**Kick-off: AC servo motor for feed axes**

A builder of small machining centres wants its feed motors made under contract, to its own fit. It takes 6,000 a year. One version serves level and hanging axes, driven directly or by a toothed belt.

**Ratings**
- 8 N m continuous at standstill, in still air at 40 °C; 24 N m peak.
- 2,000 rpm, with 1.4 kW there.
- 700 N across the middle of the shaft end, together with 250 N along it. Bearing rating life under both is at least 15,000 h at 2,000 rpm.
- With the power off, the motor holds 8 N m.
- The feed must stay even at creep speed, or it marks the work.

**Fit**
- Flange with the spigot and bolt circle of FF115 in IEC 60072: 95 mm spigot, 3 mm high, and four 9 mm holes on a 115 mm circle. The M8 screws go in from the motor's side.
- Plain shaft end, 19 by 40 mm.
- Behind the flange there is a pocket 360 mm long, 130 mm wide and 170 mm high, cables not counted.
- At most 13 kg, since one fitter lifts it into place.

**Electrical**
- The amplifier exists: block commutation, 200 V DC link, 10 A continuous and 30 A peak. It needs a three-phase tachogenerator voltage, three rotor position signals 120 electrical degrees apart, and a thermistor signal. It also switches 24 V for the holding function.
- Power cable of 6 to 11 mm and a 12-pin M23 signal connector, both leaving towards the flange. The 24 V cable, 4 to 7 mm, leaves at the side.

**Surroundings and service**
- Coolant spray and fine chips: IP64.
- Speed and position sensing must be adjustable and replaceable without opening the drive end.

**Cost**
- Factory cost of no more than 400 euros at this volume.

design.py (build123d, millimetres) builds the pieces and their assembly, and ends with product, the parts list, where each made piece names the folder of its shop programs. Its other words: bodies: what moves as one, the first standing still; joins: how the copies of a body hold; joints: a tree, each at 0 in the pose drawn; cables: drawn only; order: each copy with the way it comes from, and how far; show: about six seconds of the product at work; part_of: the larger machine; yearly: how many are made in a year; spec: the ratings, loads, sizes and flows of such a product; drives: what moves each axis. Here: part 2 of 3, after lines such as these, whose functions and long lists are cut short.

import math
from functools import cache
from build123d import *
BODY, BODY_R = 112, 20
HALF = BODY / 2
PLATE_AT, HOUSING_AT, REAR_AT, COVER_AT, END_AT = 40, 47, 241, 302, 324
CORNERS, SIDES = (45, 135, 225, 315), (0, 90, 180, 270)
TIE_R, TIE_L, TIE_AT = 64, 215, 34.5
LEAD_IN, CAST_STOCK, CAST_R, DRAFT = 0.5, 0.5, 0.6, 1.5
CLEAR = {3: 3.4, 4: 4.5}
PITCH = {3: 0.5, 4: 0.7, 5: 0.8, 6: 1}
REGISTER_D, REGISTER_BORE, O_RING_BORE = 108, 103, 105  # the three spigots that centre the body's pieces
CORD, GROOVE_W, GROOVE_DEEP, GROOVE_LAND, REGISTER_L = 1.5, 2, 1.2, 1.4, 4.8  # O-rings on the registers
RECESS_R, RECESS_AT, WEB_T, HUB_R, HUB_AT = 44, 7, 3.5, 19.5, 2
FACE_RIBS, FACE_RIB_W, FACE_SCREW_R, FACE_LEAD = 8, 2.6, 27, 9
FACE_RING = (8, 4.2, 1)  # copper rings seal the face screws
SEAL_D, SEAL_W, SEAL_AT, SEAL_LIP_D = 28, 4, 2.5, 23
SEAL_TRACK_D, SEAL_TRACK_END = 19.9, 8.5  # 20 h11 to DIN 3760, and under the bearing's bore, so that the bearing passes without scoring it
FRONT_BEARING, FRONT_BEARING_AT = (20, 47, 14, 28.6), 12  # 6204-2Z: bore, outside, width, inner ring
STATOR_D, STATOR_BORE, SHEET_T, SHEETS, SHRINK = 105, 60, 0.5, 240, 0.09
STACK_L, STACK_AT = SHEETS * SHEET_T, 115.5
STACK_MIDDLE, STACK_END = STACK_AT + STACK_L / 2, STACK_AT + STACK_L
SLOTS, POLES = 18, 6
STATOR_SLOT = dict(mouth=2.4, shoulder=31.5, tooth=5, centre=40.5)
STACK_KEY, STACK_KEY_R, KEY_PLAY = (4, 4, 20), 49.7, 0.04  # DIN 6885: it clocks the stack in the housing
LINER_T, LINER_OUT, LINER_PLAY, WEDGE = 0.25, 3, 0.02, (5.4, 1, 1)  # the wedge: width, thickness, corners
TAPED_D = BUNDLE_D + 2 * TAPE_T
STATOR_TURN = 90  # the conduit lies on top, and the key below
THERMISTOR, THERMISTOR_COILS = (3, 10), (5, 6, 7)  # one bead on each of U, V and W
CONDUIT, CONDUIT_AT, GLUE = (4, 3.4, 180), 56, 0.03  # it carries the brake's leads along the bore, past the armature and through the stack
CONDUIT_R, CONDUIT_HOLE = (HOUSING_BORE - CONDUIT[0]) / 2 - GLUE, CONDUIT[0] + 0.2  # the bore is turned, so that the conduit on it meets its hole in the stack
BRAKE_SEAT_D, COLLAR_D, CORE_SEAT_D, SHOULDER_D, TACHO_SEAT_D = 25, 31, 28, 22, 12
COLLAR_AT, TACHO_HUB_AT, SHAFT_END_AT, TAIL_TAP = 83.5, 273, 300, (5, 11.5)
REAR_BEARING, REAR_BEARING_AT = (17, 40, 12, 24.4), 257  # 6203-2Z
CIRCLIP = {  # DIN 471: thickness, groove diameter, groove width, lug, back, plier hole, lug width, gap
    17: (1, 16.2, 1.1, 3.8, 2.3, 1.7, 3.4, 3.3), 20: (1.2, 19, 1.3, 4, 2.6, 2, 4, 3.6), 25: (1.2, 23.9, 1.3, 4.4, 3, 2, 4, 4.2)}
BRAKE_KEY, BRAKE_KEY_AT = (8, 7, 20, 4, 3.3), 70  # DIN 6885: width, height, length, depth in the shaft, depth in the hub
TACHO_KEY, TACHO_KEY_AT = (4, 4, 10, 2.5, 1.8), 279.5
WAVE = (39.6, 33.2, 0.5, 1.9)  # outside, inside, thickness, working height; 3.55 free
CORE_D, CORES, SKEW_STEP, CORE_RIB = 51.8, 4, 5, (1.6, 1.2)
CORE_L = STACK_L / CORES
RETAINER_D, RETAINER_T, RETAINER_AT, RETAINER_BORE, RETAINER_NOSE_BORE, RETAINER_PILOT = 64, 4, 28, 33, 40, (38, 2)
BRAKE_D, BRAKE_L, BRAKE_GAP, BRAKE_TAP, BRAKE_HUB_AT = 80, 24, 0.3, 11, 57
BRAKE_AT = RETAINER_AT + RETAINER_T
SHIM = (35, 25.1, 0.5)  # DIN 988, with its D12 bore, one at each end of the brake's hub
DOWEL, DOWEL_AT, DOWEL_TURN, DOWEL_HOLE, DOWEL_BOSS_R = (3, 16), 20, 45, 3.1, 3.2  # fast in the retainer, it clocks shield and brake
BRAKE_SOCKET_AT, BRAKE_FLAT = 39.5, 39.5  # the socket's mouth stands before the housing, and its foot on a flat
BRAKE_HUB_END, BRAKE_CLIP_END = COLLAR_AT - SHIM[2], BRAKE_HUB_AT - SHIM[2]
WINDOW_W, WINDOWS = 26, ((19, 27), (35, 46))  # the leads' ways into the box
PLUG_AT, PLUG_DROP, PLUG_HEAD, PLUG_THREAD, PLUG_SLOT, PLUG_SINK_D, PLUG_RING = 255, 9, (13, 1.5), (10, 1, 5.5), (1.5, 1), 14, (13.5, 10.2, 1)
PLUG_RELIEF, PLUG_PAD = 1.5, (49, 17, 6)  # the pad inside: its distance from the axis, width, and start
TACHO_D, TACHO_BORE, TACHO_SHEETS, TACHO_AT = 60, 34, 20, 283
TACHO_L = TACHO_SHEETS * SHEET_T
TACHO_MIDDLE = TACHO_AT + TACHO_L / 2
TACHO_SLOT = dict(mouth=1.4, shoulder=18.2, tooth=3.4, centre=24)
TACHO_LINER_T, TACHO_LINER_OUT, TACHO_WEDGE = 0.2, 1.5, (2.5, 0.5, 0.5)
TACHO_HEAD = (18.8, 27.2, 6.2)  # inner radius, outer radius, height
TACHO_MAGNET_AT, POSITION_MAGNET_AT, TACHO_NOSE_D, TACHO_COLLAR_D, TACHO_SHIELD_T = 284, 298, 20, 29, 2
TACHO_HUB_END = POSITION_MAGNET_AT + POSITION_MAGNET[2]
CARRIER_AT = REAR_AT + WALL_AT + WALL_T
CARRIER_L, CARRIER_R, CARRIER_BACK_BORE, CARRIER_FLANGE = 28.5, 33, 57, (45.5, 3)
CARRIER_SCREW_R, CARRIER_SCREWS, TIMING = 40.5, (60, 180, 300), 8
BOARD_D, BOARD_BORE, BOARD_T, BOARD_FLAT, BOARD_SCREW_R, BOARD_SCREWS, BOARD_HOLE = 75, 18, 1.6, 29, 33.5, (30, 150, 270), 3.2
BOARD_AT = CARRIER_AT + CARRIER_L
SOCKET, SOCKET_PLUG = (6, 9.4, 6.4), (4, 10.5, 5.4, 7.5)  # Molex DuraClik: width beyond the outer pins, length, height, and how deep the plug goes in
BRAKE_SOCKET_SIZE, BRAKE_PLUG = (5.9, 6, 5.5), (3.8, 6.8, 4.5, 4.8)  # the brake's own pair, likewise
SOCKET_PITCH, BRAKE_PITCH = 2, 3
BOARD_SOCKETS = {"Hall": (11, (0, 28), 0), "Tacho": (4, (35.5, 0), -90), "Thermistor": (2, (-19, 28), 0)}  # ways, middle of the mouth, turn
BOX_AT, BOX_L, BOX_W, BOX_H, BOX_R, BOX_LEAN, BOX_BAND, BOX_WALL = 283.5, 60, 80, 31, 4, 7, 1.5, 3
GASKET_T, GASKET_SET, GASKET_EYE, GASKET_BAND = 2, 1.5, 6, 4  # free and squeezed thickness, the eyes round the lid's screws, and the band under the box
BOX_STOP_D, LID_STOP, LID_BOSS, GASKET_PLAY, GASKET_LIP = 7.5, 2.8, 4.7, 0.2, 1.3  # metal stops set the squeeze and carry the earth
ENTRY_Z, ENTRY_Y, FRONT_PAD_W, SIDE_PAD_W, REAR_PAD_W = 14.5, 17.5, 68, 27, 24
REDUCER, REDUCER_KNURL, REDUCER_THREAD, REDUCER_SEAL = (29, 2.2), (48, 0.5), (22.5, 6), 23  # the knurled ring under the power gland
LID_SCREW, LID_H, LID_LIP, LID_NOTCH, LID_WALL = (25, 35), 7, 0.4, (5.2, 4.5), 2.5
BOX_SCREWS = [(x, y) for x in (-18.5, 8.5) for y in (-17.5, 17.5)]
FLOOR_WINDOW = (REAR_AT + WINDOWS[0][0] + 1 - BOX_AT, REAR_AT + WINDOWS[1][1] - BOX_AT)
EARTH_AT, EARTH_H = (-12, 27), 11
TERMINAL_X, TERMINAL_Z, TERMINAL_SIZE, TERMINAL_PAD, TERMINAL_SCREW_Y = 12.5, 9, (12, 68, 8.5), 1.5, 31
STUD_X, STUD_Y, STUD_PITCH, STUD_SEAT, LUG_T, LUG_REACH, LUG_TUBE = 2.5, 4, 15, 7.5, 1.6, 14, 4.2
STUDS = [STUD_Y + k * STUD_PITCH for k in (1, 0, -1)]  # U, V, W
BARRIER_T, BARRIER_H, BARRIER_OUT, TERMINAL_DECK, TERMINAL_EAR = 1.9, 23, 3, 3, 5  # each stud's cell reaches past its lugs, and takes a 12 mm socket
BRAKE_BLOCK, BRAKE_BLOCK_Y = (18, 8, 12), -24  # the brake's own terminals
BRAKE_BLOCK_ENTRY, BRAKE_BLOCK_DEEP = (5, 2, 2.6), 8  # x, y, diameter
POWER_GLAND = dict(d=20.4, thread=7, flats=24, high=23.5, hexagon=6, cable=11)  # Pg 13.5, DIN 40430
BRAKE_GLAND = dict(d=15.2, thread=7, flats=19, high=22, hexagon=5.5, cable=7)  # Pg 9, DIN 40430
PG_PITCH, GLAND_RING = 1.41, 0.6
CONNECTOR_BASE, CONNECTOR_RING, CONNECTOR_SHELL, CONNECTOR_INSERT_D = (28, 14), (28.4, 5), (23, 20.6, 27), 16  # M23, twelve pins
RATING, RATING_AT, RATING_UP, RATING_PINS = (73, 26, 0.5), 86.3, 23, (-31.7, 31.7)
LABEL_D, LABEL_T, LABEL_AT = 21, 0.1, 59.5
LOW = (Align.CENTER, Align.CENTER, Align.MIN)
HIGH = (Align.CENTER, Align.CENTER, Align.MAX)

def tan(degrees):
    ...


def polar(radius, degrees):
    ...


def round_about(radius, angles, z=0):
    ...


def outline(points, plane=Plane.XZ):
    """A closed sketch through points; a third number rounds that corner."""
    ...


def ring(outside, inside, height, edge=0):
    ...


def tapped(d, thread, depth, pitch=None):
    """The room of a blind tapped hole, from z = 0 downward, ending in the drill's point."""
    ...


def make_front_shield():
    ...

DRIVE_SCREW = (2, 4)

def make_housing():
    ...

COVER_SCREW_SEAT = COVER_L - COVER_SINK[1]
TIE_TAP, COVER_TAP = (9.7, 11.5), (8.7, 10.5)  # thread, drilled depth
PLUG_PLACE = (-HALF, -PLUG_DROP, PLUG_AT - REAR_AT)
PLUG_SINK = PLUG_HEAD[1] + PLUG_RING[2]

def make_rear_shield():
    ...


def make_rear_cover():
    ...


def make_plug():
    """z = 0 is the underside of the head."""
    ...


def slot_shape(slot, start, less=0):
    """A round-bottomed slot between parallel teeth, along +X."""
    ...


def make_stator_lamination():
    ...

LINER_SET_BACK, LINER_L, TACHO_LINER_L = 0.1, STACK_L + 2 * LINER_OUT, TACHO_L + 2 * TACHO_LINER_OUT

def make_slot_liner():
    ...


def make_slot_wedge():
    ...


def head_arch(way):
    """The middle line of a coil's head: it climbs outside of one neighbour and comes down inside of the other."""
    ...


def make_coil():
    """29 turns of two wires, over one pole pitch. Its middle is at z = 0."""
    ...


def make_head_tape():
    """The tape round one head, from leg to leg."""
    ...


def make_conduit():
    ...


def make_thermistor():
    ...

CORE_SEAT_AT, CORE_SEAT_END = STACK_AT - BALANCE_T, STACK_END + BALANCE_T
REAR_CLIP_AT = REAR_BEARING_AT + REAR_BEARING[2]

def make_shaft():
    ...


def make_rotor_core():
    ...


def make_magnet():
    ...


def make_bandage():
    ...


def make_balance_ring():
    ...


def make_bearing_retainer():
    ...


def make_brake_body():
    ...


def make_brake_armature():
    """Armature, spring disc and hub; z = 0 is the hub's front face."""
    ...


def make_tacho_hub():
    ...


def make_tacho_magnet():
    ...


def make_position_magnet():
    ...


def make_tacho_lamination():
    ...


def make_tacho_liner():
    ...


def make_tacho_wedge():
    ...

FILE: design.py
def make_tacho_winding():
    """Three phases in star. The liners hold its laced heads off the stack's ends. Its middle is at z = 0."""
    inner, outer, high = TACHO_HEAD
    with BuildPart() as winding:
        with BuildSketch():
            with PolarLocations(0, SLOTS, start_angle=180 / SLOTS):
                add(slot_shape(TACHO_SLOT, TACHO_SLOT["shoulder"] + TACHO_WEDGE[1], TACHO_LINER_T + 2 * LINER_PLAY))
        extrude(amount=TACHO_LINER_L / 2 + 2, both=True)
        for way in (1, -1):
            near, far = way * (TACHO_LINER_L / 2 + 0.1), way * (TACHO_L / 2 + high)
            revolve(outline([(inner, near, 1.2), (outer, near, 1.2), (outer, far, 2.5), (inner, far, 2.5)]), Axis.Z)
    return winding.part


CARRIER_SEAT_END = TACHO_AT + TACHO_L - CARRIER_AT
CARRIER_SEAT = [(TACHO_D / 2 + LEAD_IN, 0), (TACHO_D / 2, LEAD_IN), (TACHO_D / 2, CARRIER_SEAT_END), (CARRIER_BACK_BORE / 2 - 1, CARRIER_SEAT_END)]
BOARD_TAP, CARRIER_NOTCH = (7.5, 9), (10, 7.5)


@cache
def carrier_casting():
    face, back, step = -0.4, CARRIER_L, CARRIER_SEAT_END - 0.4
    with BuildPart() as casting:
        with BuildSketch(Plane.XY.offset(face)) as foot:
            Circle(CARRIER_R + 6.5)
            for angle in CARRIER_SCREWS:
                with BuildLine():
                    arc = CenterArc((0, 0), CARRIER_SCREW_R - 2, angle - TIMING - 2, 2 * TIMING + 4, mode=Mode.PRIVATE)
                SlotArc(arc, 2 * (CARRIER_FLANGE[0] - CARRIER_SCREW_R + 2))
            fillet([v for v in foot.vertices() if abs(math.hypot(v.X, v.Y) - CARRIER_R - 6.5) < 0.01 and abs(v.Y) > 1], 2)
        extrude(amount=CARRIER_FLANGE[1] - face, taper=3)
        with BuildSketch(Plane.XY.offset(back)) as tube:
            Circle(CARRIER_R - 0.4)
            with Locations(round_about(BOARD_SCREW_R - 0.4, BOARD_SCREWS)):
                Circle(4)
            fillet([v for v in tube.vertices() if abs(math.hypot(v.X, v.Y) - CARRIER_R + 0.4) < 0.01 and abs(v.Y) > 1], 2)
        extrude(amount=CARRIER_FLANGE[1] - back - 0.5, taper=-1.5)
        fillet(casting.faces().filter_by(Plane.XY).sort_by(Axis.Z)[1].inner_wires()[0].edges(), CAST_R)
        seat, bore = TACHO_D / 2 - 0.3, CARRIER_BACK_BORE / 2
        revolve(outline([(0, face), (seat, face), (seat - 0.5, step, CAST_R), (bore, step), (bore + 0.5, back), (0, back)]), Axis.Z, mode=Mode.SUBTRACT)
        with BuildSketch(Plane.XY.offset(CARRIER_FLANGE[1])):  # the slots in which the timing is set
            for angle in CARRIER_SCREWS:
                with BuildLine():
                    arc = CenterArc((0, 0), CARRIER_SCREW_R, angle - TIMING, 2 * TIMING, mode=Mode.PRIVATE)
                SlotArc(arc, CLEAR[4] + 0.3)
        extrude(amount=face - CARRIER_FLANGE[1], taper=3, mode=Mode.SUBTRACT)
        wide, deep = CARRIER_NOTCH
        extrude(outline([(-wide / 2 - 0.5, back), (-wide / 2, back - deep, 2), (wide / 2, back - deep, 2), (wide / 2 + 0.5, back)], Plane.YZ), amount=CARRIER_R + 2, dir=(1, 0, 0), mode=Mode.SUBTRACT)
    return casting.part


def make_feedback_carrier():
    with BuildPart() as carrier:
        add(carrier_casting())
        revolve(outline([(BODY, 0), *CARRIER_SEAT, (CARRIER_SEAT[-1][0], -2), (BODY, -2)]), Axis.Z, mode=Mode.SUBTRACT)
        with Locations(round_about(BOARD_SCREW_R, BOARD_SCREWS, CARRIER_L)):
            add(tapped(3, *BOARD_TAP), mode=Mode.SUBTRACT)
        with Locations(Location((0, CARRIER_R + 1, TACHO_MIDDLE - CARRIER_AT), (90, 0, 0))):
            Cylinder(DRIVE_SCREW[0] / 2, DRIVE_SCREW[1] + 1, align=LOW, mode=Mode.SUBTRACT)
    return carrier.part


def make_hall_board():
    with BuildPart() as board:
        with BuildSketch():
            Circle(BOARD_D / 2)
            with Locations((0, BOARD_FLAT)):
                Rectangle(BOARD_D, BOARD_D, align=(Align.CENTER, Align.MIN), mode=Mode.SUBTRACT)
            Circle(BOARD_BORE / 2, mode=Mode.SUBTRACT)
            with Locations(round_about(BOARD_SCREW_R, BOARD_SCREWS)):
                Circle(BOARD_HOLE / 2, mode=Mode.SUBTRACT)
        extrude(amount=BOARD_T)
    return board.part


def plug_shape(ways, pitch=SOCKET_PITCH, shell=SOCKET, size=SOCKET_PLUG, play=0):
    """A plug with its key; its socket's mouth is at y = 0."""
    ends, long, high, inside = size
    wide = (ways - 1) * pitch + ends
    with BuildPart() as plug:
        with Locations((0, -inside, (shell[2] - high) / 2 + 0.3 - play)):
            Box(wide + 2 * play, long, high - 0.8 + 2 * play, align=(Align.CENTER, Align.MIN, Align.MIN))
            Box(wide / 2 + 2 * play, long, high + 0.2 + 2 * play, align=(Align.CENTER, Align.MIN, Align.MIN))
    return plug.part


def socket_shape(ways, pitch=SOCKET_PITCH, shell=SOCKET, size=SOCKET_PLUG):
    with BuildPart() as socket:
        Box((ways - 1) * pitch + shell[0], *shell[1:], align=(Align.CENTER, Align.MAX, Align.MIN))
        add(plug_shape(ways, pitch, shell, size, 0.02), mode=Mode.SUBTRACT)
    return socket.part


def make_hall_socket():
    return socket_shape(BOARD_SOCKETS["Hall"][0])


def make_hall_plug():
    return plug_shape(BOARD_SOCKETS["Hall"][0])


def make_tacho_socket():
    return socket_shape(BOARD_SOCKETS["Tacho"][0])


def make_tacho_plug():
    return plug_shape(BOARD_SOCKETS["Tacho"][0])


def make_thermistor_socket():
    return socket_shape(BOARD_SOCKETS["Thermistor"][0])


def make_thermistor_plug():
    return plug_shape(BOARD_SOCKETS["Thermistor"][0])


def make_brake_socket():
    return socket_shape(2, BRAKE_PITCH, BRAKE_SOCKET_SIZE, BRAKE_PLUG)


def make_brake_plug():
    return plug_shape(2, BRAKE_PITCH, BRAKE_SOCKET_SIZE, BRAKE_PLUG)


# ---------------------------------------------------------------- terminal box

LID_SCREWS = [(x * LID_SCREW[0], y * LID_SCREW[1]) for x in (-1, 1) for y in (-1, 1)]
TERMINAL_SCREWS = [(TERMINAL_X, y * TERMINAL_SCREW_Y) for y in (-1, 1)]
LID_TAP, EARTH_TAP, TERMINAL_TAP = (8.8, 10), (7.5, 8.6), (6, 7)
LID_SEAT = BOX_H + GASKET_SET
BOX_FOOT = (BOX_H - BOX_BAND) * tan(BOX_LEAN)
FRONT_WALL, SIDE_WALL = -BOX_L / 2 + 0.2, -BOX_W / 2 + 0.2
FRONT_ENTRIES = [(FRONT_WALL, ENTRY_Y, ENTRY_Z), (FRONT_WALL, -ENTRY_Y, ENTRY_Z)]  # power gland, connector
FRONT_THREADS = [REDUCER_THREAD[0], POWER_GLAND["d"]]
SIDE_ENTRY = (0, SIDE_WALL, ENTRY_Z)


def lid_corners(radius):
    """The four corners, out from a circle round each of the lid's screws."""
    with BuildSketch() as corners:
        with Locations([(x + math.copysign(5, x), y + math.copysign(5, y)) for x, y in LID_SCREWS]):
            RectangleRounded(10 + 2 * radius, 10 + 2 * radius, radius)
    return corners.sketch


def box_opening(boss):
    with BuildSketch() as opening:
        Rectangle(BOX_L - 2 * BOX_WALL, BOX_W - 2 * BOX_WALL)
        add(lid_corners(boss), mode=Mode.SUBTRACT)
        fillet([v for v in opening.vertices() if abs(v.X) > BOX_L / 2 - BOX_WALL - 0.01 or abs(v.Y) > BOX_W / 2 - BOX_WALL - 0.01], 1)
    return opening.sketch


def floor_window(z=0):
    with BuildSketch(Plane.XY.offset(z)) as window:
        with Locations((sum(FLOOR_WINDOW) / 2, 0)):
            RectangleRounded(FLOOR_WINDOW[1] - FLOOR_WINDOW[0], WINDOW_W, 3)
    return window.sketch


def box_room():
    with BuildPart() as room:
        with BuildSketch(Plane.XY.offset(BOX_H)):
            Rectangle(BOX_L - 2 * BOX_WALL, BOX_W - 2 * BOX_WALL)
        extrude(amount=BOX_WALL - BOX_H, taper=BOX_LEAN - 1)
        with BuildSketch(Plane.XY.offset(BOX_H)):
            add(lid_corners(LID_BOSS))
        extrude(amount=-BOX_H, taper=-2, mode=Mode.SUBTRACT)
        with Locations((*EARTH_AT, EARTH_H)):
            Cone(4.7, 4.2, EARTH_H, align=HIGH, mode=Mode.SUBTRACT)
        with BuildSketch(Plane.XY.offset(TERMINAL_Z)):
            with Locations([(x, y + math.copysign(3, y)) for x, y in TERMINAL_SCREWS]):
                SlotCenterToCenter(6, 7, rotation=90)
        extrude(amount=-TERMINAL_Z, taper=-4, mode=Mode.SUBTRACT)
        fillet(room.faces().sort_by(Axis.Z)[0].edges(), CAST_R)
        extrude(floor_window(BOX_WALL + 0.1), amount=-BOX_WALL - 0.1, taper=4)
    return room.part


@cache
def terminal_box_casting():
    with BuildPart() as casting:
        for z, less in ((0, BOX_FOOT), (BOX_H - BOX_BAND, 0.1), (BOX_H, 0)):
            with BuildSketch(Plane.XY.offset(z)):
                RectangleRounded(BOX_L - 2 * less, BOX_W - 2 * less, BOX_R - less / 4)
        loft(ruled=True)
        top = BOX_H - BOX_BAND
        # upright pads for the entries: slides form the two that are opened, the others lean one degree
        for wall, width, turn, lean in ((-FRONT_WALL, FRONT_PAD_W, 180, 0), (-SIDE_WALL, SIDE_PAD_W, 270, 0), (-SIDE_WALL, SIDE_PAD_W, 90, 1), (-FRONT_WALL, REAR_PAD_W, 0, 1)):
            foot, slim = wall - top * tan(lean), width / 2 - top * tan(1)
            low = [(wall - 8, -slim - 1), (foot, -slim, 0.8), (foot, slim, 0.8), (wall - 8, slim + 1)]
            high = [(wall - 8, -width / 2 - 1), (wall, -width / 2, 0.8), (wall, width / 2, 0.8), (wall - 8, width / 2 + 1)]
            loft([outline(low, Plane.XY.rotated((0, 0, turn))), outline(high, Plane.XY.rotated((0, 0, turn)).offset(top))], ruled=True)
        with BuildSketch(Plane.XY.offset(BOX_H)):
            add(lid_corners(LID_STOP))
            RectangleRounded(BOX_L - 0.6, BOX_W - 0.6, BOX_R, mode=Mode.INTERSECT)
        extrude(amount=GASKET_SET)
        with Locations(BOX_SCREWS):
            Cylinder(BOX_STOP_D / 2, GASKET_SET, align=HIGH)
        add(box_room(), mode=Mode.SUBTRACT)
    return casting.part


def make_terminal_box():
    with BuildPart() as box:
        add(terminal_box_casting())
        for entry, d in zip(FRONT_ENTRIES, FRONT_THREADS):
            with Locations(Location(entry, (0, 90, 0))):
                Cylinder(d / 2, 8, align=LOW, mode=Mode.SUBTRACT)
        with Locations(Location(SIDE_ENTRY, (-90, 0, 0))):
            Cylinder(BRAKE_GLAND["d"] / 2, 7, align=LOW, mode=Mode.SUBTRACT)
        with Locations([(x, y, LID_SEAT) for x, y in LID_SCREWS]):
            add(tapped(4, *LID_TAP), mode=Mode.SUBTRACT)
        with Locations((*EARTH_AT, EARTH_H)):
            add(tapped(4, *EARTH_TAP), mode=Mode.SUBTRACT)
        with Locations([(x, y, TERMINAL_Z) for x, y in TERMINAL_SCREWS]):
            add(tapped(3, *TERMINAL_TAP), mode=Mode.SUBTRACT)
        with Locations([(x, y, -GASKET_SET) for x, y in BOX_SCREWS]):
            Cylinder(CLEAR[4] / 2, BOX_WALL + GASKET_SET, align=LOW, mode=Mode.SUBTRACT)
    return box.part


@cache
def make_lid():
    radius, floor = LID_NOTCH
    with BuildPart() as lid:
        with BuildSketch():
            RectangleRounded(BOX_L + 2 * LID_LIP, BOX_W + 2 * LID_LIP, BOX_R)
        extrude(amount=LID_H, taper=3)
        fillet(lid.faces().sort_by(Axis.Z)[-1].edges(), 1)
        with BuildSketch(Plane.XY.offset(floor)):  # the notches for the screw heads
            add(lid_corners(radius))
        extrude(amount=LID_H - floor + 1, taper=-5, mode=Mode.SUBTRACT)
        extrude(box_opening(radius + LID_WALL - 0.5), amount=LID_H - LID_WALL, taper=5, mode=Mode.SUBTRACT)
        fillet(lid.faces().filter_by(Plane.XY).sort_by_distance((0, 0, LID_H - LID_WALL))[0].edges(), 0.5)
        with Locations(LID_SCREWS):
            Cone(CLEAR[4] / 2 + 0.25, CLEAR[4] / 2, floor, align=LOW, mode=Mode.SUBTRACT)
    return lid.part


def make_lid_gasket():
    with BuildPart() as gasket:
        with BuildSketch():
            RectangleRounded(BOX_L + 2 * LID_LIP, BOX_W + 2 * LID_LIP, BOX_R)
            add(box_opening(GASKET_EYE), mode=Mode.SUBTRACT)
            add(lid_corners(LID_STOP + GASKET_PLAY), mode=Mode.SUBTRACT)  # it passes inside of the screws
        extrude(amount=GASKET_T)
    return gasket.part


BOX_GASKET = (BOX_FOOT - BOX_L / 2, BOX_FOOT - BOX_W / 2, COVER_AT - BOX_AT - 0.5, BOX_W / 2 - BOX_FOOT)
LEAD_WAYS = [(REAR_AT + start - BOX_AT + GASKET_LIP, GASKET_LIP - WINDOW_W / 2, REAR_AT + end - BOX_AT - GASKET_LIP, WINDOW_W / 2 - GASKET_LIP) for start, end in WINDOWS]
LEAD_WAY_R = 1.5


def gasket_relief():
    """The opening in the box's gasket: the four stops locate it, and a tongue is left round the leads' ways."""
    room = BOX_STOP_D / 2 + GASKET_PLAY
    front, rear, flank = BOX_SCREWS[0][0] - room, BOX_SCREWS[-1][0] + room, BOX_SCREWS[-1][1] - room
    side, tip = BOX_GASKET[3] - GASKET_BAND, LEAD_WAYS[-1][2] + GASKET_BAND
    half = [(rear, side), (front, side), (front, flank), (tip, flank)]
    return [(x, y, LEAD_WAY_R) for x, y in half] + [(x, -y, LEAD_WAY_R) for x, y in half[::-1]]


def make_box_gasket():
    """A narrow frame, which the screws squeeze down to the stops. It ends short of the cover, and its lips keep the leads off the windows' edges."""
    with BuildPart() as gasket:
        with BuildSketch():
            for (x0, y0, x1, y1), radius, mode in [(BOX_GASKET, BOX_R, Mode.ADD), *[(way, LEAD_WAY_R, Mode.SUBTRACT) for way in LEAD_WAYS]]:
                with Locations((x0, y0)):
                    RectangleRounded(x1 - x0, y1 - y0, radius, align=Align.MIN, mode=mode)
            add(outline(gasket_relief(), Plane.XY), mode=Mode.SUBTRACT)
        extrude(amount=GASKET_T)
    return gasket.part


CELL_FRONT, CELL_BACK = STUD_X - LUG_REACH - BARRIER_OUT, STUD_X + (STUD_PITCH + BARRIER_T) / 2
CELLS_W = len(STUDS) * STUD_PITCH + BARRIER_T


@cache
def make_terminal_board():
    """Three cells that are open to the front, for the phases, and a deck outside of them for the brake's terminals."""
    wide, long, high = TERMINAL_SIZE
    with BuildPart() as board:
        with BuildSketch(Plane.XY.offset(BARRIER_H)):
            with Locations((CELL_FRONT, STUD_Y)):
                RectangleRounded(CELL_BACK - CELL_FRONT, CELLS_W, 0.8, align=(Align.MIN, Align.CENTER))
        extrude(amount=-BARRIER_H, taper=-1)
        for way, thick in ((1, TERMINAL_EAR), (-1, TERMINAL_DECK)):
            with BuildSketch():
                with Locations((0, way * (long - wide) / 2)):
                    RectangleRounded(wide, wide, 3)
            extrude(amount=thick, taper=2)
        with BuildSketch():
            with Locations((0, BRAKE_BLOCK_Y + 1)):
                RectangleRounded(BRAKE_BLOCK[0], BRAKE_BLOCK[1] + 2, 1)
        extrude(amount=TERMINAL_DECK, taper=2)
        clear = STUD_PITCH - BARRIER_T
        for floor, back in ((high, CELL_BACK - BARRIER_T), (TERMINAL_DECK, STUD_X - clear / 2)):
            with BuildSketch(Plane.XY.offset(BARRIER_H)):
                with Locations([(back, y) for y in STUDS]):
                    RectangleRounded(2 * LUG_REACH, clear, 2, align=(Align.MAX, Align.CENTER))
            extrude(amount=floor - BARRIER_H, taper=1, mode=Mode.SUBTRACT)
        with Locations([(STUD_X, y, high) for y in STUDS]):  # raised seats lengthen the creepage path
            Cone(4.5, 4.3, TERMINAL_PAD, align=LOW)
        with BuildSketch():  # the heads lie deep in hexagon pockets, over 5.5 from the box and its screws
            with Locations([(STUD_X, y) for y in STUDS]):
                RegularPolygon(3.68, 6, major_radius=False)
        extrude(amount=STUD_SEAT, taper=1, mode=Mode.SUBTRACT)
        with Locations([(STUD_X, y, STUD_SEAT) for y in STUDS]):
            Cone(2.15, 2.05, high + TERMINAL_PAD - STUD_SEAT, align=LOW, mode=Mode.SUBTRACT)
        with Locations([(0, y) for _, y in TERMINAL_SCREWS]):
            Cone(CLEAR[3] / 2 + 0.1, CLEAR[3] / 2, TERMINAL_EAR, align=LOW, mode=Mode.SUBTRACT)
    return board.part


def make_rating_plate():
    with BuildPart() as plate:
        with BuildSketch():
            RectangleRounded(*RATING[:2], 1)
            with Locations([(x, 0) for x in RATING_PINS]):
                Circle(DRIVE_SCREW[0] / 2 + 0.1, mode=Mode.SUBTRACT)
        extrude(amount=RATING[2])
    return plate.part


def make_label():
    with BuildPart() as label:
        Cylinder(LABEL_D / 2, LABEL_T, align=LOW)
    return label.part


# ---------------------------------------------------------------- bought parts

def hexagon(flats, z, height):
    with BuildPart() as part:
        with Locations((0, 0, z)):
            Cylinder(0.575 * flats, height, align=LOW)
        chamfer(part.edges().filter_by(GeomType.CIRCLE), 0.06 * flats)
        with BuildSketch(Plane.XY.offset(z)):
            RegularPolygon(flats / 2, 6, major_radius=False)
        extrude(amount=height, mode=Mode.INTERSECT)
    return part.part


def shank(d, length):
    return [(0, -length), (0.38 * d, -length), (d / 2, 0.12 * d - length), (d / 2, 0)]


@cache
def make_cap_screw(d, length):
    head, key = {3: (5.5, 2.5), 4: (7, 3), 5: (8.5, 4)}[d]
    with BuildPart() as screw:
        revolve(outline(shank(d, length) + [(head / 2, 0), (head / 2, 0.9 * d), (head / 2 - 0.09 * d, d), (0, d)]), Axis.Z)
        with BuildSketch(Plane.XY.offset(d)):
            RegularPolygon(key / 2, 6, major_radius=False)
        extrude(amount=-0.55 * d, mode=Mode.SUBTRACT)
    return screw.part


LID_SCREW_L = 12


def make_lid_screw():
    with BuildPart() as screw:
        revolve(outline(shank(4, LID_SCREW_L) + [(3.5, 0), (3.4, 2.6, 0.6), (0, 2.6)]), Axis.Z)
        with Locations((0, 0, 2.6)):
            Box(8, 1.2, 1.2, align=HIGH, mode=Mode.SUBTRACT)
    return screw.part


def make_terminal_stud():
    with BuildPart() as stud:
        revolve(outline(shank(4, 16) + [(0, 0)]), Axis.Z)
        add(hexagon(7, 0, 2.8))
    return stud.part


NUT_FLATS, NUT_H, THIN_NUT_H = 7, 3.2, 2
WASHER = {4: (9, 4.3, 0.8), 5: (15, 5.3, 1)}
LOCK_WASHER_T = 0.9


@cache
def make_nut(high=NUT_H):
    with BuildPart() as nut:
        add(hexagon(NUT_FLATS, 0, high))
        Hole(2)
    return nut.part


@cache
def make_washer(d):
    return ring(*WASHER[d])


def make_lock_washer():
    with BuildPart() as washer:
        add(ring(7.6, 4.4, LOCK_WASHER_T))
        with Locations(Location((3.8, 0, LOCK_WASHER_T / 2), (30, 0, 0))):
            Box(3.8, 0.3, 4 * LOCK_WASHER_T, mode=Mode.SUBTRACT)
    return washer.part


def make_tie_rod():
    with BuildPart() as rod:
        revolve(outline(shank(4, TIE_L) + [(0, 0)]), Axis.Z)
    return rod.part


def make_drive_screw():
    with BuildPart() as pin:
        revolve(outline(shank(*DRIVE_SCREW) + [(2.1, 0), (2.1, 1.5, 1.3), (0, 1.5)]), Axis.Z)
    return pin.part


def make_dowel():
    with BuildPart() as dowel:
        Cylinder(DOWEL[0] / 2, DOWEL[1], align=LOW)
        chamfer(dowel.edges().filter_by(GeomType.CIRCLE), 0.3)
    return dowel.part


def ball_track(bearing, play):
    bore, outside, width, inner = bearing
    with BuildPart() as track:
        with Locations((0, 0, width / 2)):
            Torus(inner / 2 + 0.15 * width, 0.28 * width + play)
    return track.part


def make_inner_ring(bearing):
    with BuildPart() as inner:
        add(ring(bearing[3], bearing[0], bearing[2]))
        add(ball_track(bearing, 0.03), mode=Mode.SUBTRACT)
    return inner.part


def make_outer_ring(bearing):
    with BuildPart() as outer:
        add(ring(bearing[1], bearing[3] + 0.4, bearing[2]))
        chamfer(outer.edges().filter_by(GeomType.CIRCLE).group_by(SortBy.RADIUS)[-1], 0.3)
        add(ball_track(bearing, 0))
        with Locations((0, 0, 0), (0, 0, bearing[2])):  # the two shields lie back from the faces
            Cylinder(0.41 * bearing[1], 0.6, mode=Mode.SUBTRACT)
    return outer.part


def make_circlip(size):
    thick, groove, _, lug, back, hole, wide, gap = CIRCLIP[size]
    inner, across = groove / 2, (gap + wide) / 2
    with BuildPart() as clip:
        with BuildSketch():
            with Locations((0, 0.2 * back)):
                Circle(inner + 0.8 * back)
            with Locations((-across, -0.6 * inner), (across, -0.6 * inner)):
                Rectangle(wide, inner + lug, align=(Align.CENTER, Align.MAX))
            Circle(inner + lug, mode=Mode.INTERSECT)
            Circle(inner, mode=Mode.SUBTRACT)
            Rectangle(gap, inner + 2 * lug, align=(Align.CENTER, Align.MAX), mode=Mode.SUBTRACT)
            down = math.sqrt((inner + lug - hole) ** 2 - across**2)
            with Locations((-across, -down), (across, -down)):
                Circle(hole / 2, mode=Mode.SUBTRACT)
        extrude(amount=thick)
    return clip.part


def make_wave_washer():
    outside, inside, thick, high = WAVE
    wave = (high - thick) / 2
    rims = [Edge.make_spline([(*polar(d / 2, a), wave + wave * math.cos(math.radians(3 * a))) for a in range(0, 360, 10)], periodic=True) for d in (inside, outside)]
    with BuildPart() as washer:
        extrude(Face.make_surface_from_curves(*rims), amount=thick, dir=(0, 0, 1))
    return washer.part


def make_key(key):
    with BuildPart() as part:
        with BuildSketch():
            SlotOverall(key[2], key[0])
        extrude(amount=key[1])
        chamfer(part.faces().sort_by(Axis.Z)[0].edges() + part.faces().sort_by(Axis.Z)[-1].edges(), key[0] / 25)
    return part.part


def make_shaft_seal():
    r, out = SEAL_TRACK_D / 2, SEAL_D / 2
    with BuildPart() as seal:
        revolve(outline([(out - 0.3, 0), (out, 0.4), (out, SEAL_W), (out - 1.2, SEAL_W), (out - 1.2, 1.2), (r + 1.5, 1.2), (r + 1.3, 2), (r + 1.5, 3.6), (r + 0.7, 3.6),
                         (r, 2.9), (r + 0.7, 1.1), (r + 0.8, 0)]), Axis.Z)
    return seal.part


@cache
def make_o_ring(bore=O_RING_BORE):
    with BuildPart() as o_ring:
        Torus((bore + CORD) / 2, CORD / 2)
    return o_ring.part


def make_sealing_ring():
    return ring(*PLUG_RING)


@cache
def make_face_ring():
    return ring(*FACE_RING)


@cache
def make_shim():
    return ring(*SHIM)


def make_lug():
    with BuildPart() as lug:
        with BuildSketch():
            Circle(4)
            Rectangle(LUG_REACH - 6, 4, align=(Align.MIN, Align.CENTER))
            Circle(2.15, mode=Mode.SUBTRACT)
        extrude(amount=LUG_T)
        with BuildSketch(Plane.YZ.offset(LUG_REACH)):
            with Locations((0, LUG_TUBE / 2)):
                Circle(LUG_TUBE / 2)
        extrude(amount=-7)
        with BuildSketch(Plane.YZ.offset(LUG_REACH)):
            with Locations((0, LUG_TUBE / 2)):
                Circle(1.3)
        extrude(amount=-6, mode=Mode.SUBTRACT)
    return lug.part


def make_brake_terminals():
    """Two poles with two entries each, and a foot that lies under the board's screw."""
    (x, y, d), foot, screw = BRAKE_BLOCK_ENTRY, TERMINAL_EAR - TERMINAL_DECK, -TERMINAL_SCREW_Y - BRAKE_BLOCK_Y
    with BuildPart() as block:
        Box(*BRAKE_BLOCK, align=LOW)
        with BuildSketch():
            with Locations((0, screw - 3)):
                RectangleRounded(8, -screw, 2, align=(Align.CENTER, Align.MIN))
            with Locations((0, screw)):
                Circle(CLEAR[3] / 2, mode=Mode.SUBTRACT)
        extrude(amount=foot)
        with Locations((0, 0, BRAKE_BLOCK[2])):
            with GridLocations(2 * x, 2 * y, 2, 2):
                Hole(d / 2, BRAKE_BLOCK_DEEP)
    return block.part


def make_reducer():
    (d, high), (teeth, deep), (thread, length), bore = REDUCER, REDUCER_KNURL, REDUCER_THREAD, POWER_GLAND["d"] / 2
    with BuildPart() as reducer:
        revolve(outline([(bore, -length), (thread / 2 - 0.5, -length), (thread / 2, 0.5 - length), (thread / 2, GROOVE_DEEP), (thread / 2 + GROOVE_W, GROOVE_DEEP),
                         (thread / 2 + GROOVE_W, 0), (d / 2, 0), (d / 2, high), (bore, high)]), Axis.Z)
        with BuildSketch():
            with PolarLocations(d / 2, teeth):
                RegularPolygon(deep, 4)
        extrude(amount=high, mode=Mode.SUBTRACT)
    return reducer.part


def make_gland_body(d, thread, flats, high, cable, **size):
    top, neck, bore, end = size["hexagon"], d / 2 - 0.2, cable / 2 + 0.4, GLAND_RING - thread
    with BuildPart() as body:
        add(hexagon(flats, GLAND_RING, top - GLAND_RING))
        revolve(outline([(0, end), (d / 2 - 0.7, end), (d / 2, end + 0.7), (d / 2, GLAND_RING + 1), (neck, GLAND_RING + 1), (neck, 0.62 * high), (0, 0.62 * high)]), Axis.Z)
        revolve(outline([(0, end), (bore, end), (bore, top), (bore + 1.6, top), (bore + 1.6, high), (0, high)]), Axis.Z, mode=Mode.SUBTRACT)
    return body.part


def make_gland_seal(d, flats, high, cable, **size):
    top, bore = size["hexagon"], cable / 2
    with BuildPart() as seal:
        revolve(outline([(bore, top), (bore + 1.95, top), (bore + 1.95, 0.7 * high), (bore + 0.5, high - 0.8), (bore - 0.6, high - 0.8)]), Axis.Z)
    return seal.part


def make_gland_washer(d, flats, **size):
    return ring(flats, d + 0.1, GLAND_RING)


def make_gland_dome(d, flats, high, cable, **size):
    low, mouth, r = size["hexagon"] + 1.4, cable / 2 + 0.55, 0.525 * flats
    with BuildPart() as dome:
        with BuildSketch(Plane.XZ):
            with BuildLine():
                Polyline((mouth + 1.4, high), (0, high), (0, low), (r - 0.8, low), (r, low + 0.8), (r, 0.56 * high))
                RadiusArc((r, 0.56 * high), (mouth + 1.4, high), -0.7 * flats)
            make_face()
        revolve(axis=Axis.Z)
        with BuildSketch():
            RegularPolygon(flats / 2, 6, major_radius=False)
        extrude(amount=high, mode=Mode.INTERSECT)
        revolve(outline([(0, low), (d / 2 - 0.18, low), (d / 2 - 0.18, 0.63 * high), (mouth + 1.45, 0.7 * high), (mouth, high - 0.8), (mouth, high), (0, high)]), Axis.Z, mode=Mode.SUBTRACT)
    return dome.part


CONNECTOR_THREAD, CONNECTOR_BACK, CONNECTOR_FACE, CONNECTOR_SEAL = 6, 7, 18.5, 21
CONNECTOR_PINS = round_about(6.5, range(10, 370, 40)) + round_about(2.4, (90, 210, 330))

def make_connector_base():
    (d, high), thread, bore = CONNECTOR_BASE, POWER_GLAND["d"] / 2, CONNECTOR_INSERT_D / 2
    with BuildPart() as base:
        revolve(outline([(bore, -CONNECTOR_THREAD), (thread - 0.7, -CONNECTOR_THREAD), (thread, 0.7 - CONNECTOR_THREAD), (thread, GROOVE_DEEP),
                         (thread + GROOVE_W, GROOVE_DEEP), (thread + GROOVE_W, 0), (d / 2, 0), (d / 2, high - 5),
                         (d / 2 - 0.6, high - 4.4), (d / 2 - 0.6, high), (bore, high)]), Axis.Z)
    return base.part


def make_connector_shell():
    low, (outside, inside, tip) = CONNECTOR_BASE[1], CONNECTOR_SHELL
    with BuildPart() as shell:
        revolve(outline([(CONNECTOR_INSERT_D / 2, low), (outside / 2, low), (outside / 2, tip - 0.4), (outside / 2 - 0.4, tip), (inside / 2, tip), (inside / 2, low + 2),
                         (CONNECTOR_INSERT_D / 2, low + 2)]), Axis.Z)
    return shell.part


def make_connector_nut():
    low, (d, high), bore = CONNECTOR_BASE[1], CONNECTOR_RING, CONNECTOR_SHELL[0] / 2
    with BuildPart() as nut:
        revolve(outline([(bore, low), (d / 2, low, 0.6), (d / 2, low + high, 1), (bore + 1, low + high), (bore + 1, low + high - 2), (bore, low + high - 2)]), Axis.Z)
    return nut.part


def make_connector_insert():
    r, lip, low = CONNECTOR_INSERT_D / 2, CONNECTOR_SHELL[1] / 2, CONNECTOR_BASE[1] + 2
    with BuildPart() as insert:
        revolve(outline([(0, -CONNECTOR_BACK), (r, -CONNECTOR_BACK), (r, low), (lip, low), (lip, CONNECTOR_SHELL[2] - 1), (lip - 0.8, CONNECTOR_SHELL[2] - 1),
                         (lip - 0.8, CONNECTOR_FACE), (0, CONNECTOR_FACE)]), Axis.Z)
        with Locations((0, lip - 1, CONNECTOR_FACE)):  # the key
            Box(1.6, 1.6, 7, align=LOW)
    return insert.part


def make_connector_pin():
    with BuildPart() as pin:
        revolve(outline([(0, 0), (0.55, 0), (0.55, 6.5), (0.25, 7), (0, 7)]), Axis.Z)
    return pin.part


# ---------------------------------------------------------------- places

MOTOR = Location(Plane((0, 0, HALF), x_dir=(0, 1, 0), z_dir=(1, 0, 0)))
BOX = Pos(BOX_AT, 0, BODY + GASKET_SET)
LID = BOX * Pos(Z=LID_SEAT)
TERMINALS = BOX * Pos(TERMINAL_X, 0, TERMINAL_Z)
PAD_Z = TERMINAL_SIZE[2] + TERMINAL_PAD
LUG_Z = PAD_Z + THIN_NUT_H  # each lug is clamped between two nuts, and not through the board
SUPPLY_LUG_Z = LUG_Z + LUG_T + NUT_H  # the supply's lug goes here, under the lock washer, and clears the barrel of the motor's
BRAKE_TERMINALS = TERMINALS * Pos(0, BRAKE_BLOCK_Y, TERMINAL_DECK)
BRAKE_SOCKET = Location((BRAKE_SOCKET_AT, 0, HALF + BRAKE_FLAT), (0, 0, -90))
FLIP = Rot(180, 0, 0)
REDUCER_PLACE, CONNECTOR = (BOX * Location(p, (0, -90, 0)) * Rot(Z=-90) for p in FRONT_ENTRIES)
POWER_ENTRY = REDUCER_PLACE * Pos(Z=REDUCER[1])
BRAKE_ENTRY = BOX * Location(SIDE_ENTRY, (90, 0, 0)) * Rot(Z=30)
RATING_PLACE = Location((RATING_AT, -HALF, HALF + RATING_UP), (90, 0, 0))
PLUG = Location((PLUG_AT, PLUG_SINK - HALF, HALF - PLUG_DROP), (90, 0, 0))
SLOT_ANGLES = [STATOR_TURN + (k + 0.5) * 360 / SLOTS for k in range(SLOTS)]
COIL_ANGLES = [STATOR_TURN + k * 720 / SLOTS for k in range(SLOTS // 2)]  # phases V, W, U in turn
CORE_TURNS = [(k - (CORES - 1) / 2) * SKEW_STEP for k in range(CORES)]
GROOVE_MIDDLE = GROOVE_LAND + GROOVE_W / 2
CROWN = max((head_arch(1) @ (k / 100) for k in range(101)), key=lambda p: p.Z)  # the top of a coil's rear head
CROWN_R, CROWN_TURN, CROWN_AT = math.hypot(CROWN.X, CROWN.Y), math.degrees(math.atan2(CROWN.Y, CROWN.X)), STACK_MIDDLE + CROWN.Z + TAPED_D / 2
THERMISTOR_AT, THERMISTOR_TURNS = CROWN_AT + THERMISTOR[0] / 2, [COIL_ANGLES[k] + CROWN_TURN for k in THERMISTOR_COILS]
NUT_SEAT = PLATE_AT - LOCK_WASHER_T


def at(station, turn=0, radius=0):
    return MOTOR * Rot(Z=turn) * Pos(radius, 0, station)


def socket_place(name):
    _, mouth, turn = BOARD_SOCKETS[name]
    return at(BOARD_AT + BOARD_T) * Location(mouth, turn)


def key_place(key, station, d):
    return Pos(station, 0, HALF + d / 2 - key[3])


if __name__ == "__main__":
    stator_lamination, slot_liner, slot_wedge, coil, tacho_lamination = make_stator_lamination(), make_slot_liner(), make_slot_wedge(), make_coil(), make_tacho_lamination()
    head_tape, thermistor, tacho_liner, tacho_wedge = make_head_tape(), make_thermistor(), make_tacho_liner(), make_tacho_wedge()
    rotor_core, magnet, balance_ring, tie_rod, lock_washer = make_rotor_core(), make_magnet(), make_balance_ring(), make_tie_rod(), make_lock_washer()
    lid_screw, stud, lug, drive_screw, connector_pin = make_lid_screw(), make_terminal_stud(), make_lug(), make_drive_screw(), make_connector_pin()
    assembly = Compound(children=[
        at(HOUSING_AT) * make_housing(),  # Housing-1
        at(0) * make_front_shield(),  # Front shield-1
        at(REAR_AT) * make_rear_shield(),  # Rear shield-1
        at(COVER_AT) * make_rear_cover(),  # Rear cover-1
        *[at(z) * make_o_ring() for z in (HOUSING_AT + GROOVE_MIDDLE, REAR_AT - GROOVE_MIDDLE, COVER_AT - GROOVE_MIDDLE)],  # O-ring
        *[at(TIE_AT, a, TIE_R) * FLIP * tie_rod for a in CORNERS],  # Tie rod
        *[at(NUT_SEAT, a, TIE_R) * lock_washer for a in CORNERS],  # Lock washer
        *[at(NUT_SEAT, a, TIE_R) * FLIP * make_nut() for a in CORNERS],  # Tie nut
        *[at(COVER_AT + COVER_SCREW_SEAT, a, TIE_R) * make_cap_screw(4, 25) for a in CORNERS],  # Cover screw
        PLUG * make_sealing_ring(),  # Sealing ring-1
        PLUG * Location((0, 0, PLUG_RING[2]), (0, 0, 60)) * make_plug(),  # Plug-1
        RATING_PLACE * make_rating_plate(),  # Rating plate-1
        *[RATING_PLACE * Pos(x, 0, RATING[2]) * drive_screw for x in RATING_PINS],  # Drive screw
        Pos(LABEL_AT, 0, BODY) * make_label(),  # Label-1
        *[at(STACK_AT + k * SHEET_T, STATOR_TURN) * stator_lamination for k in range(SHEETS)],  # Stator lamination
        Pos(STACK_AT + STACK_KEY[2] / 2, 0, HALF - STACK_KEY_R) * FLIP * make_key(STACK_KEY),  # Stack key-1
        *[at(STACK_AT - LINER_OUT, a) * slot_liner for a in SLOT_ANGLES],  # Slot liner
        *[at(STACK_MIDDLE, a, STATOR_SLOT["shoulder"]) * Rot(Y=90) * slot_wedge for a in SLOT_ANGLES],  # Slot wedge
        *[at(STACK_MIDDLE, a) * coil for a in COIL_ANGLES],  # Stator coil
        *[at(STACK_MIDDLE, a) * Rot(X=end) * head_tape for end in (0, 180) for a in COIL_ANGLES],  # Head tape
        *[at(THERMISTOR_AT, a, CROWN_R) * thermistor for a in THERMISTOR_TURNS],  # Thermistor
        at(CONDUIT_AT, STATOR_TURN, CONDUIT_R) * make_conduit(),  # Conduit-1
        at(0) * make_shaft(),  # Shaft-1
        *[at(z) * balance_ring for z in (CORE_SEAT_AT, STACK_END)],  # Balance ring
        *[at(STACK_AT + k * CORE_L, a) * rotor_core for k, a in enumerate(CORE_TURNS)],  # Rotor core
        *[at(STACK_AT + k * CORE_L + 0.1, a + n * 360 / POLES) * magnet for k, a in enumerate(CORE_TURNS) for n in range(POLES)],  # Magnet
        at(STACK_AT) * make_bandage(),  # Bandage-1
        at(FRONT_BEARING_AT) * make_inner_ring(FRONT_BEARING),  # Front bearing inner-1
        at(FRONT_BEARING_AT) * make_outer_ring(FRONT_BEARING),  # Front bearing outer-1
        at(FRONT_BEARING_AT - CIRCLIP[20][0]) * make_circlip(20),  # Front circlip-1
        at(REAR_BEARING_AT) * make_inner_ring(REAR_BEARING),  # Rear bearing inner-1
        at(REAR_BEARING_AT) * make_outer_ring(REAR_BEARING),  # Rear bearing outer-1
        at(REAR_CLIP_AT) * make_circlip(17),  # Rear circlip-1
        at(REAR_CLIP_AT) * make_wave_washer(),  # Wave washer-1
        at(SEAL_AT) * make_shaft_seal(),  # Shaft seal-1
        at(RETAINER_AT) * make_bearing_retainer(),  # Bearing retainer-1
        at(DOWEL_AT, DOWEL_TURN, FACE_SCREW_R) * make_dowel(),  # Dowel-1
        *[at(RECESS_AT - FACE_RING[2], a, FACE_SCREW_R) * make_face_ring() for a in SIDES],  # Face ring
        *[at(RECESS_AT - FACE_RING[2], a, FACE_SCREW_R) * FLIP * make_cap_screw(4, 35) for a in SIDES],  # Face screw
        at(BRAKE_AT) * make_brake_body(),  # Brake body-1
        at(BRAKE_HUB_AT) * make_brake_armature(),  # Brake armature-1
        BRAKE_SOCKET * make_brake_socket(),  # Brake socket-1
        BRAKE_SOCKET * make_brake_plug(),  # Brake plug-1
        key_place(BRAKE_KEY, BRAKE_KEY_AT, BRAKE_SEAT_D) * make_key(BRAKE_KEY),  # Brake key-1
        *[at(z) * make_shim() for z in (BRAKE_HUB_END, BRAKE_CLIP_END)],  # Brake shim
        at(BRAKE_CLIP_END - CIRCLIP[25][0]) * make_circlip(25),  # Brake circlip-1
        key_place(TACHO_KEY, TACHO_KEY_AT, TACHO_SEAT_D) * make_key(TACHO_KEY),  # Tacho key-1
        at(TACHO_HUB_AT) * make_tacho_hub(),  # Tacho hub-1
        at(TACHO_MAGNET_AT) * make_tacho_magnet(),  # Tacho magnet-1
        at(POSITION_MAGNET_AT) * make_position_magnet(),  # Position magnet-1
        at(TACHO_HUB_END) * make_washer(5),  # Hub washer-1
        at(TACHO_HUB_END + WASHER[5][2]) * make_cap_screw(5, 12),  # Hub screw-1
        at(CARRIER_AT) * make_feedback_carrier(),  # Feedback carrier-1
        *[at(TACHO_AT + k * SHEET_T, STATOR_TURN) * tacho_lamination for k in range(TACHO_SHEETS)],  # Tacho lamination
        *[at(TACHO_AT - TACHO_LINER_OUT, a) * tacho_liner for a in SLOT_ANGLES],  # Tacho liner
        *[at(TACHO_MIDDLE, a, TACHO_SLOT["shoulder"]) * Rot(Y=90) * tacho_wedge for a in SLOT_ANGLES],  # Tacho wedge
        at(TACHO_MIDDLE, STATOR_TURN) * make_tacho_winding(),  # Tacho winding-1
        at(TACHO_MIDDLE, STATOR_TURN, CARRIER_R + 0.04) * Rot(Y=90) * drive_screw,  # Tacho pin-1
        *[at(CARRIER_AT + CARRIER_FLANGE[1], a, CARRIER_SCREW_R) * make_washer(4) for a in CARRIER_SCREWS],  # Carrier washer
        *[at(CARRIER_AT + CARRIER_FLANGE[1] + WASHER[4][2], a, CARRIER_SCREW_R) * make_cap_screw(4, 10) for a in CARRIER_SCREWS],  # Carrier screw
        at(BOARD_AT) * make_hall_board(),  # Hall board-1
        *[at(BOARD_AT + BOARD_T, a, BOARD_SCREW_R) * make_cap_screw(3, 8) for a in BOARD_SCREWS],  # Board screw
        socket_place("Hall") * make_hall_socket(),  # Hall socket-1
        socket_place("Hall") * make_hall_plug(),  # Hall plug-1
        socket_place("Tacho") * make_tacho_socket(),  # Tacho socket-1
        socket_place("Tacho") * make_tacho_plug(),  # Tacho plug-1
        socket_place("Thermistor") * make_thermistor_socket(),  # Thermistor socket-1
        socket_place("Thermistor") * make_thermistor_plug(),  # Thermistor plug-1
        BOX * Pos(Z=-(GASKET_T + GASKET_SET) / 2) * make_box_gasket(),  # Box gasket-1
        BOX * make_terminal_box(),  # Terminal box-1
        *[BOX * Pos(x, y, BOX_WALL) * lock_washer for x, y in BOX_SCREWS],  # Box washer
        *[BOX * Pos(x, y, BOX_WALL + LOCK_WASHER_T) * make_cap_screw(4, 12) for x, y in BOX_SCREWS],  # Box screw
        TERMINALS * make_terminal_board(),  # Terminal board-1
        BRAKE_TERMINALS * make_brake_terminals(),  # Brake terminals-1
        *[TERMINALS * Pos(0, y, TERMINAL_EAR) * make_cap_screw(3, 10) for _, y in TERMINAL_SCREWS],  # Terminal screw
        *[TERMINALS * Pos(STUD_X, y, STUD_SEAT) * FLIP * stud for y in STUDS],  # Terminal stud
        *[TERMINALS * Pos(STUD_X, y, PAD_Z) * make_nut(THIN_NUT_H) for y in STUDS],  # Stud nut
        *[TERMINALS * Location((STUD_X, y, LUG_Z), (0, 0, 180)) * lug for y in STUDS],  # Cable lug
        *[TERMINALS * Pos(STUD_X, y, SUPPLY_LUG_Z) * lock_washer for y in STUDS],  # Terminal washer
        *[TERMINALS * Pos(STUD_X, y, z) * make_nut() for z in (LUG_Z + LUG_T, SUPPLY_LUG_Z + LOCK_WASHER_T) for y in STUDS],  # Terminal nut
        BOX * Pos(*EARTH_AT, EARTH_H) * make_washer(4),  # Earth washer-1
        BOX * Pos(*EARTH_AT, EARTH_H + WASHER[4][2]) * lock_washer,  # Earth lock washer-1
        BOX * Pos(*EARTH_AT, EARTH_H + WASHER[4][2] + LOCK_WASHER_T) * make_cap_screw(4, 8),  # Earth screw-1
        REDUCER_PLACE * make_reducer(),  # Reducer-1
        REDUCER_PLACE * Pos(Z=GROOVE_DEEP / 2) * make_o_ring(REDUCER_SEAL),  # Reducer seal-1
        POWER_ENTRY * make_gland_body(**POWER_GLAND),  # Power gland body-1
        POWER_ENTRY * make_gland_washer(**POWER_GLAND),  # Power gland washer-1
        POWER_ENTRY * make_gland_seal(**POWER_GLAND),  # Power gland seal-1
        POWER_ENTRY * make_gland_dome(**POWER_GLAND),  # Power gland dome-1
        BRAKE_ENTRY * make_gland_body(**BRAKE_GLAND),  # Brake gland body-1
        BRAKE_ENTRY * make_gland_washer(**BRAKE_GLAND),  # Brake gland washer-1
        BRAKE_ENTRY * make_gland_seal(**BRAKE_GLAND),  # Brake gland seal-1
        BRAKE_ENTRY * make_gland_dome(**BRAKE_GLAND),  # Brake gland dome-1
        CONNECTOR * make_connector_base(),  # Connector base-1
        CONNECTOR * Pos(Z=GROOVE_DEEP / 2) * make_o_ring(CONNECTOR_SEAL),  # Connector seal-1
        CONNECTOR * make_connector_shell(),  # Connector shell-1
        CONNECTOR * make_connector_nut(),  # Connector nut-1
        CONNECTOR * make_connector_insert(),  # Connector insert-1
        *[CONNECTOR * Pos(x, y, CONNECTOR_FACE) * connector_pin for x, y, _ in CONNECTOR_PINS],  # Connector pin
        LID * Pos(Z=-(GASKET_T + GASKET_SET) / 2) * make_lid_gasket(),  # Lid gasket-1
        LID * make_lid(),  # Lid-1
        *[LID * Location((x, y, LID_NOTCH[1]), (0, 0, 30)) * lid_screw for x, y in LID_SCREWS],  # Lid screw
    ])


def copies(name, count, first=1):
    return [f"{name}-{k}" for k in range(first, first + count)]


def bought(name, finish, material=None, grams=None, **more):
    return {"bought": name, "finish": finish, **({"material": material} if material else {}), **({"grams": grams} if grams else {}), **more}


def made(folder, material, finish, **more):
    return {"folder": folder, "material": material, "finish": finish, **more}


def thread(male, d, pitch, start, end):
    return {"male": male, "d": d, "pitch": pitch, "from": list(start), "to": list(end)}


def gland_pieces(name, sold_as, size, grams):
    return {f"{name} body": bought(sold_as, "#c3c5cc plastic", "PA6", grams, threads=[thread(True, size["d"], PG_PITCH, (0, 0, GLAND_RING), (0, 0, GLAND_RING - size["thread"]))]),
            f"{name} washer": bought(sold_as, "black rubber", "rubber", 0.2),
            f"{name} seal": bought(sold_as, "black rubber", "rubber", grams / 4),
            f"{name} dome": bought(sold_as, "#e1e5ec plastic", "PA6", grams * 0.6)}


def plug_pieces(name):
    ways = BOARD_SOCKETS[name][0]
    return {f"{name} socket": bought(f"Molex DuraClik side-entry socket 502352-{ways:02d}00, {ways} ways, 3 A, 125 C", "#eee8d8 plastic", "PA6-GF30", round(0.1 * ways, 1)),
            f"{name} plug": bought(f"Molex DuraClik ISL plug 560123-{ways:02d}00, {ways} ways, 3 A, 125 C", "white plastic", "PBT-GF30", round(0.06 * ways, 1))}


def wire(d, colour, points):
    return {"d": d, "finish": f"{colour} plastic", "through": [["stator", [round(v, 2) for v in p], [round(v, 3) for v in way]] for p, way in points]}


PAINT = "#7783a0 paint"  # joint faces, stops, threads, the flange face and its pockets are masked and stay bare
LOCK_WASHER = "spring lock washer M4, DIN 127 B, 4.1 x 7.6 x 0.9"
GROOVED_PIN = "round head grooved pin ISO 8746 2 x 4"
BRAKE = "permanent-magnet holding brake 80 mm, 9 N m, 24 V 16 W, with a keyed 2-way socket"
FRONT_BEARING_NAME = "shielded deep groove ball bearing 6204-2Z/C3, 20 x 47 x 14, greased for life, 150 C, dynamic load rating at least 13.5 kN"
REAR_BEARING_NAME = "shielded deep groove ball bearing 6203-2Z/C3, 17 x 40 x 12, greased for life, 150 C"
REDUCER_NAME = "knurled gland adapter Pg 16 to Pg 13.5, brass, with O-ring"
CONNECTOR_NAME = "M23 signal connector, 12 pins, male, 150 V 7.5 A, Pg 13.5 entry, IP67"
FORWARD, BACK, UP, DOWN, SIDE, FAR_SIDE = [-1, 0, 0], [1, 0, 0], [0, 0, 1], [0, 0, -1], [0, -1, 0], [0, 1, 0]

PIECES = {
    "Housing": made("housing", "aluminium 6063-T6", PAINT),
    "Front shield": made("front_shield", "aluminium A380", PAINT),
    "Rear shield": made("rear_shield", "aluminium A380", PAINT, threads=[
        *[thread(False, 4, PITCH[4], p, (*p[:2], TIE_TAP[0])) for p in round_about(TIE_R, CORNERS)],
        thread(False, *PLUG_THREAD[:2], (PLUG_SINK - HALF, *PLUG_PLACE[1:]), (-PLUG_PAD[0], *PLUG_PLACE[1:]))]),
    "Rear cover": made("rear_cover", "aluminium A380", PAINT),
    "Terminal box": made("terminal_box", "aluminium A380", PAINT),
    "Lid": made("lid", "aluminium A380", PAINT),
    "Plug": made("plug", "brass C360", PAINT, threads=[thread(True, *PLUG_THREAD[:2], (0, 0, -PLUG_RELIEF), (0, 0, -PLUG_THREAD[2]))]),
    "Box gasket": made("box_gasket", "rubber NBR", "black rubber"),
    "Lid gasket": made("lid_gasket", "rubber NBR", "black rubber"),
    "Terminal board": made("terminal_board", "bakelite", "#4a2c1c plastic"),
    "Rating plate": made("rating_plate", "aluminium 1050-H14", "aluminium"),
    "Label": made("label", "PET", "#f4636c plastic"),
    "Stator lamination": made("stator_lamination", "electrical steel M400-50A", "dark grey steel"),
    "Slot liner": made("slot_liner", "PET", "#ece6d2 plastic", flexible=True),
    "Slot wedge": made("slot_wedge", "PET", "#d9cfa8 plastic"),
    "Tacho liner": made("tacho_liner", "PET", "#ece6d2 plastic", flexible=True),
    "Tacho wedge": made("tacho_wedge", "PET", "#d9cfa8 plastic"),
    "Shaft": made("shaft", "steel C45", "bright steel"),
    "Rotor core": made("rotor_core", "sintered steel", "grey steel"),
    "Balance ring": made("balance_ring", "brass C360", "brass"),
    "Bearing retainer": made("bearing_retainer", "free-cutting steel 11SMnPb30", "zinc steel"),
    "Tacho hub": made("tacho_hub", "free-cutting steel 11SMnPb30", "blackened steel"),
    "Tacho lamination": made("tacho_lamination", "electrical steel M400-50A", "dark grey steel"),
    "Feedback carrier": made("feedback_carrier", "aluminium A380", "aluminium"),
    "Hall board": made("hall_board", "FR4", "green"),
    "Stator coil": bought("enamelled copper wire 0.8 mm, class F, 29 turns of 2 strands, 10 A", "copper", "copper", 104),
    "Tacho winding": bought("enamelled copper wire 0.16 mm, class F, nine coils of 520 turns in star, 40 V at 2000 rpm", "copper", "copper", 65),
    "Head tape": bought("aramid paper tape 0.1 x 10 mm, class H, half lapped", "#ece6d2 plastic", "aramid paper", 0.25),
    "Thermistor": bought("triple PTC thermistor 150 C, DIN 44082, three beads in series, reinforced insulation 4 kV", "blue plastic", "ceramic", 0.5),
    "Conduit": bought(f"glass-epoxy tube {CONDUIT[0]} x {CONDUIT[1]} x {CONDUIT[2]}, class F", "#b9b06e plastic", "glass fibre", 1.2),
    "Magnet": bought("SmCo arc magnet 57.8 x 51.8 x 30, 56 degrees, radial", "dark grey steel", "samarium cobalt", 20),
    "Bandage": bought("glass banding tape 0.08 mm in epoxy, four layers", "#b9b06e plastic", "glass fibre", 13),
    "Tacho magnet": bought("bonded ring magnet 33 x 26 x 8, 6 poles, radial", "black", "bonded SmCo", 15),
    "Position magnet": bought("bonded ring magnet 33 x 23 x 3, 6 poles, axial", "black", "bonded SmCo", 8),
    "Front bearing inner": bought(FRONT_BEARING_NAME, "bright steel", "bearing steel 100Cr6", 29),
    "Front bearing outer": bought(FRONT_BEARING_NAME, "bright steel", "bearing steel 100Cr6", 77),
    "Rear bearing inner": bought(REAR_BEARING_NAME, "bright steel", "bearing steel 100Cr6", 18),
    "Rear bearing outer": bought(REAR_BEARING_NAME, "bright steel", "bearing steel 100Cr6", 47),
    "Front circlip": bought("shaft circlip DIN 471 20 x 1.2, groove 19 x 1.3", "blackened spring steel", "spring steel", 1.3, flexible=True),
    "Brake circlip": bought("shaft circlip DIN 471 25 x 1.2, groove 23.9 x 1.3", "blackened spring steel", "spring steel", 1.8, flexible=True),
    "Rear circlip": bought("shaft circlip DIN 471 17 x 1, groove 16.2 x 1.1", "blackened spring steel", "spring steel", 0.8, flexible=True),
    "Wave washer": bought("wave spring washer for bearing 6203, 39.6 x 33.2 x 0.5, 70 N", "bright steel", "spring steel", 1.4, flexible=True),
    "Shaft seal": bought("rotary shaft seal 20 x 28 x 4, FKM", "#43302c rubber", "rubber FKM", 2),
    "Brake body": bought(BRAKE, "zinc steel", "steel", 520, threads=[thread(False, 4, PITCH[4], p, (*p[:2], BRAKE_TAP)) for p in round_about(FACE_SCREW_R, SIDES)]),
    "Brake armature": bought(BRAKE, "blackened steel", "steel", 230),
    "Brake socket": bought(BRAKE, "black plastic", "PA6", 0.4),
    "Brake plug": bought("keyed 2-way crimp plug with latch, pitch 3 mm, 0.2 to 0.5 mm2, 5 A, 150 C", "black plastic", "PA6", 0.3),
    "Dowel": bought(f"ISO2338 {DOWEL[0]}x{DOWEL[1]}", "bright steel"),
    "Brake shim": bought("shim ring 25 x 35 x 0.5, steel, DIN 988", "bright steel", "steel", 1.85),
    "Brake key": bought("parallel key DIN6885 A 8 x 7 x 20, steel C45", "bright steel", "steel C45", 8),
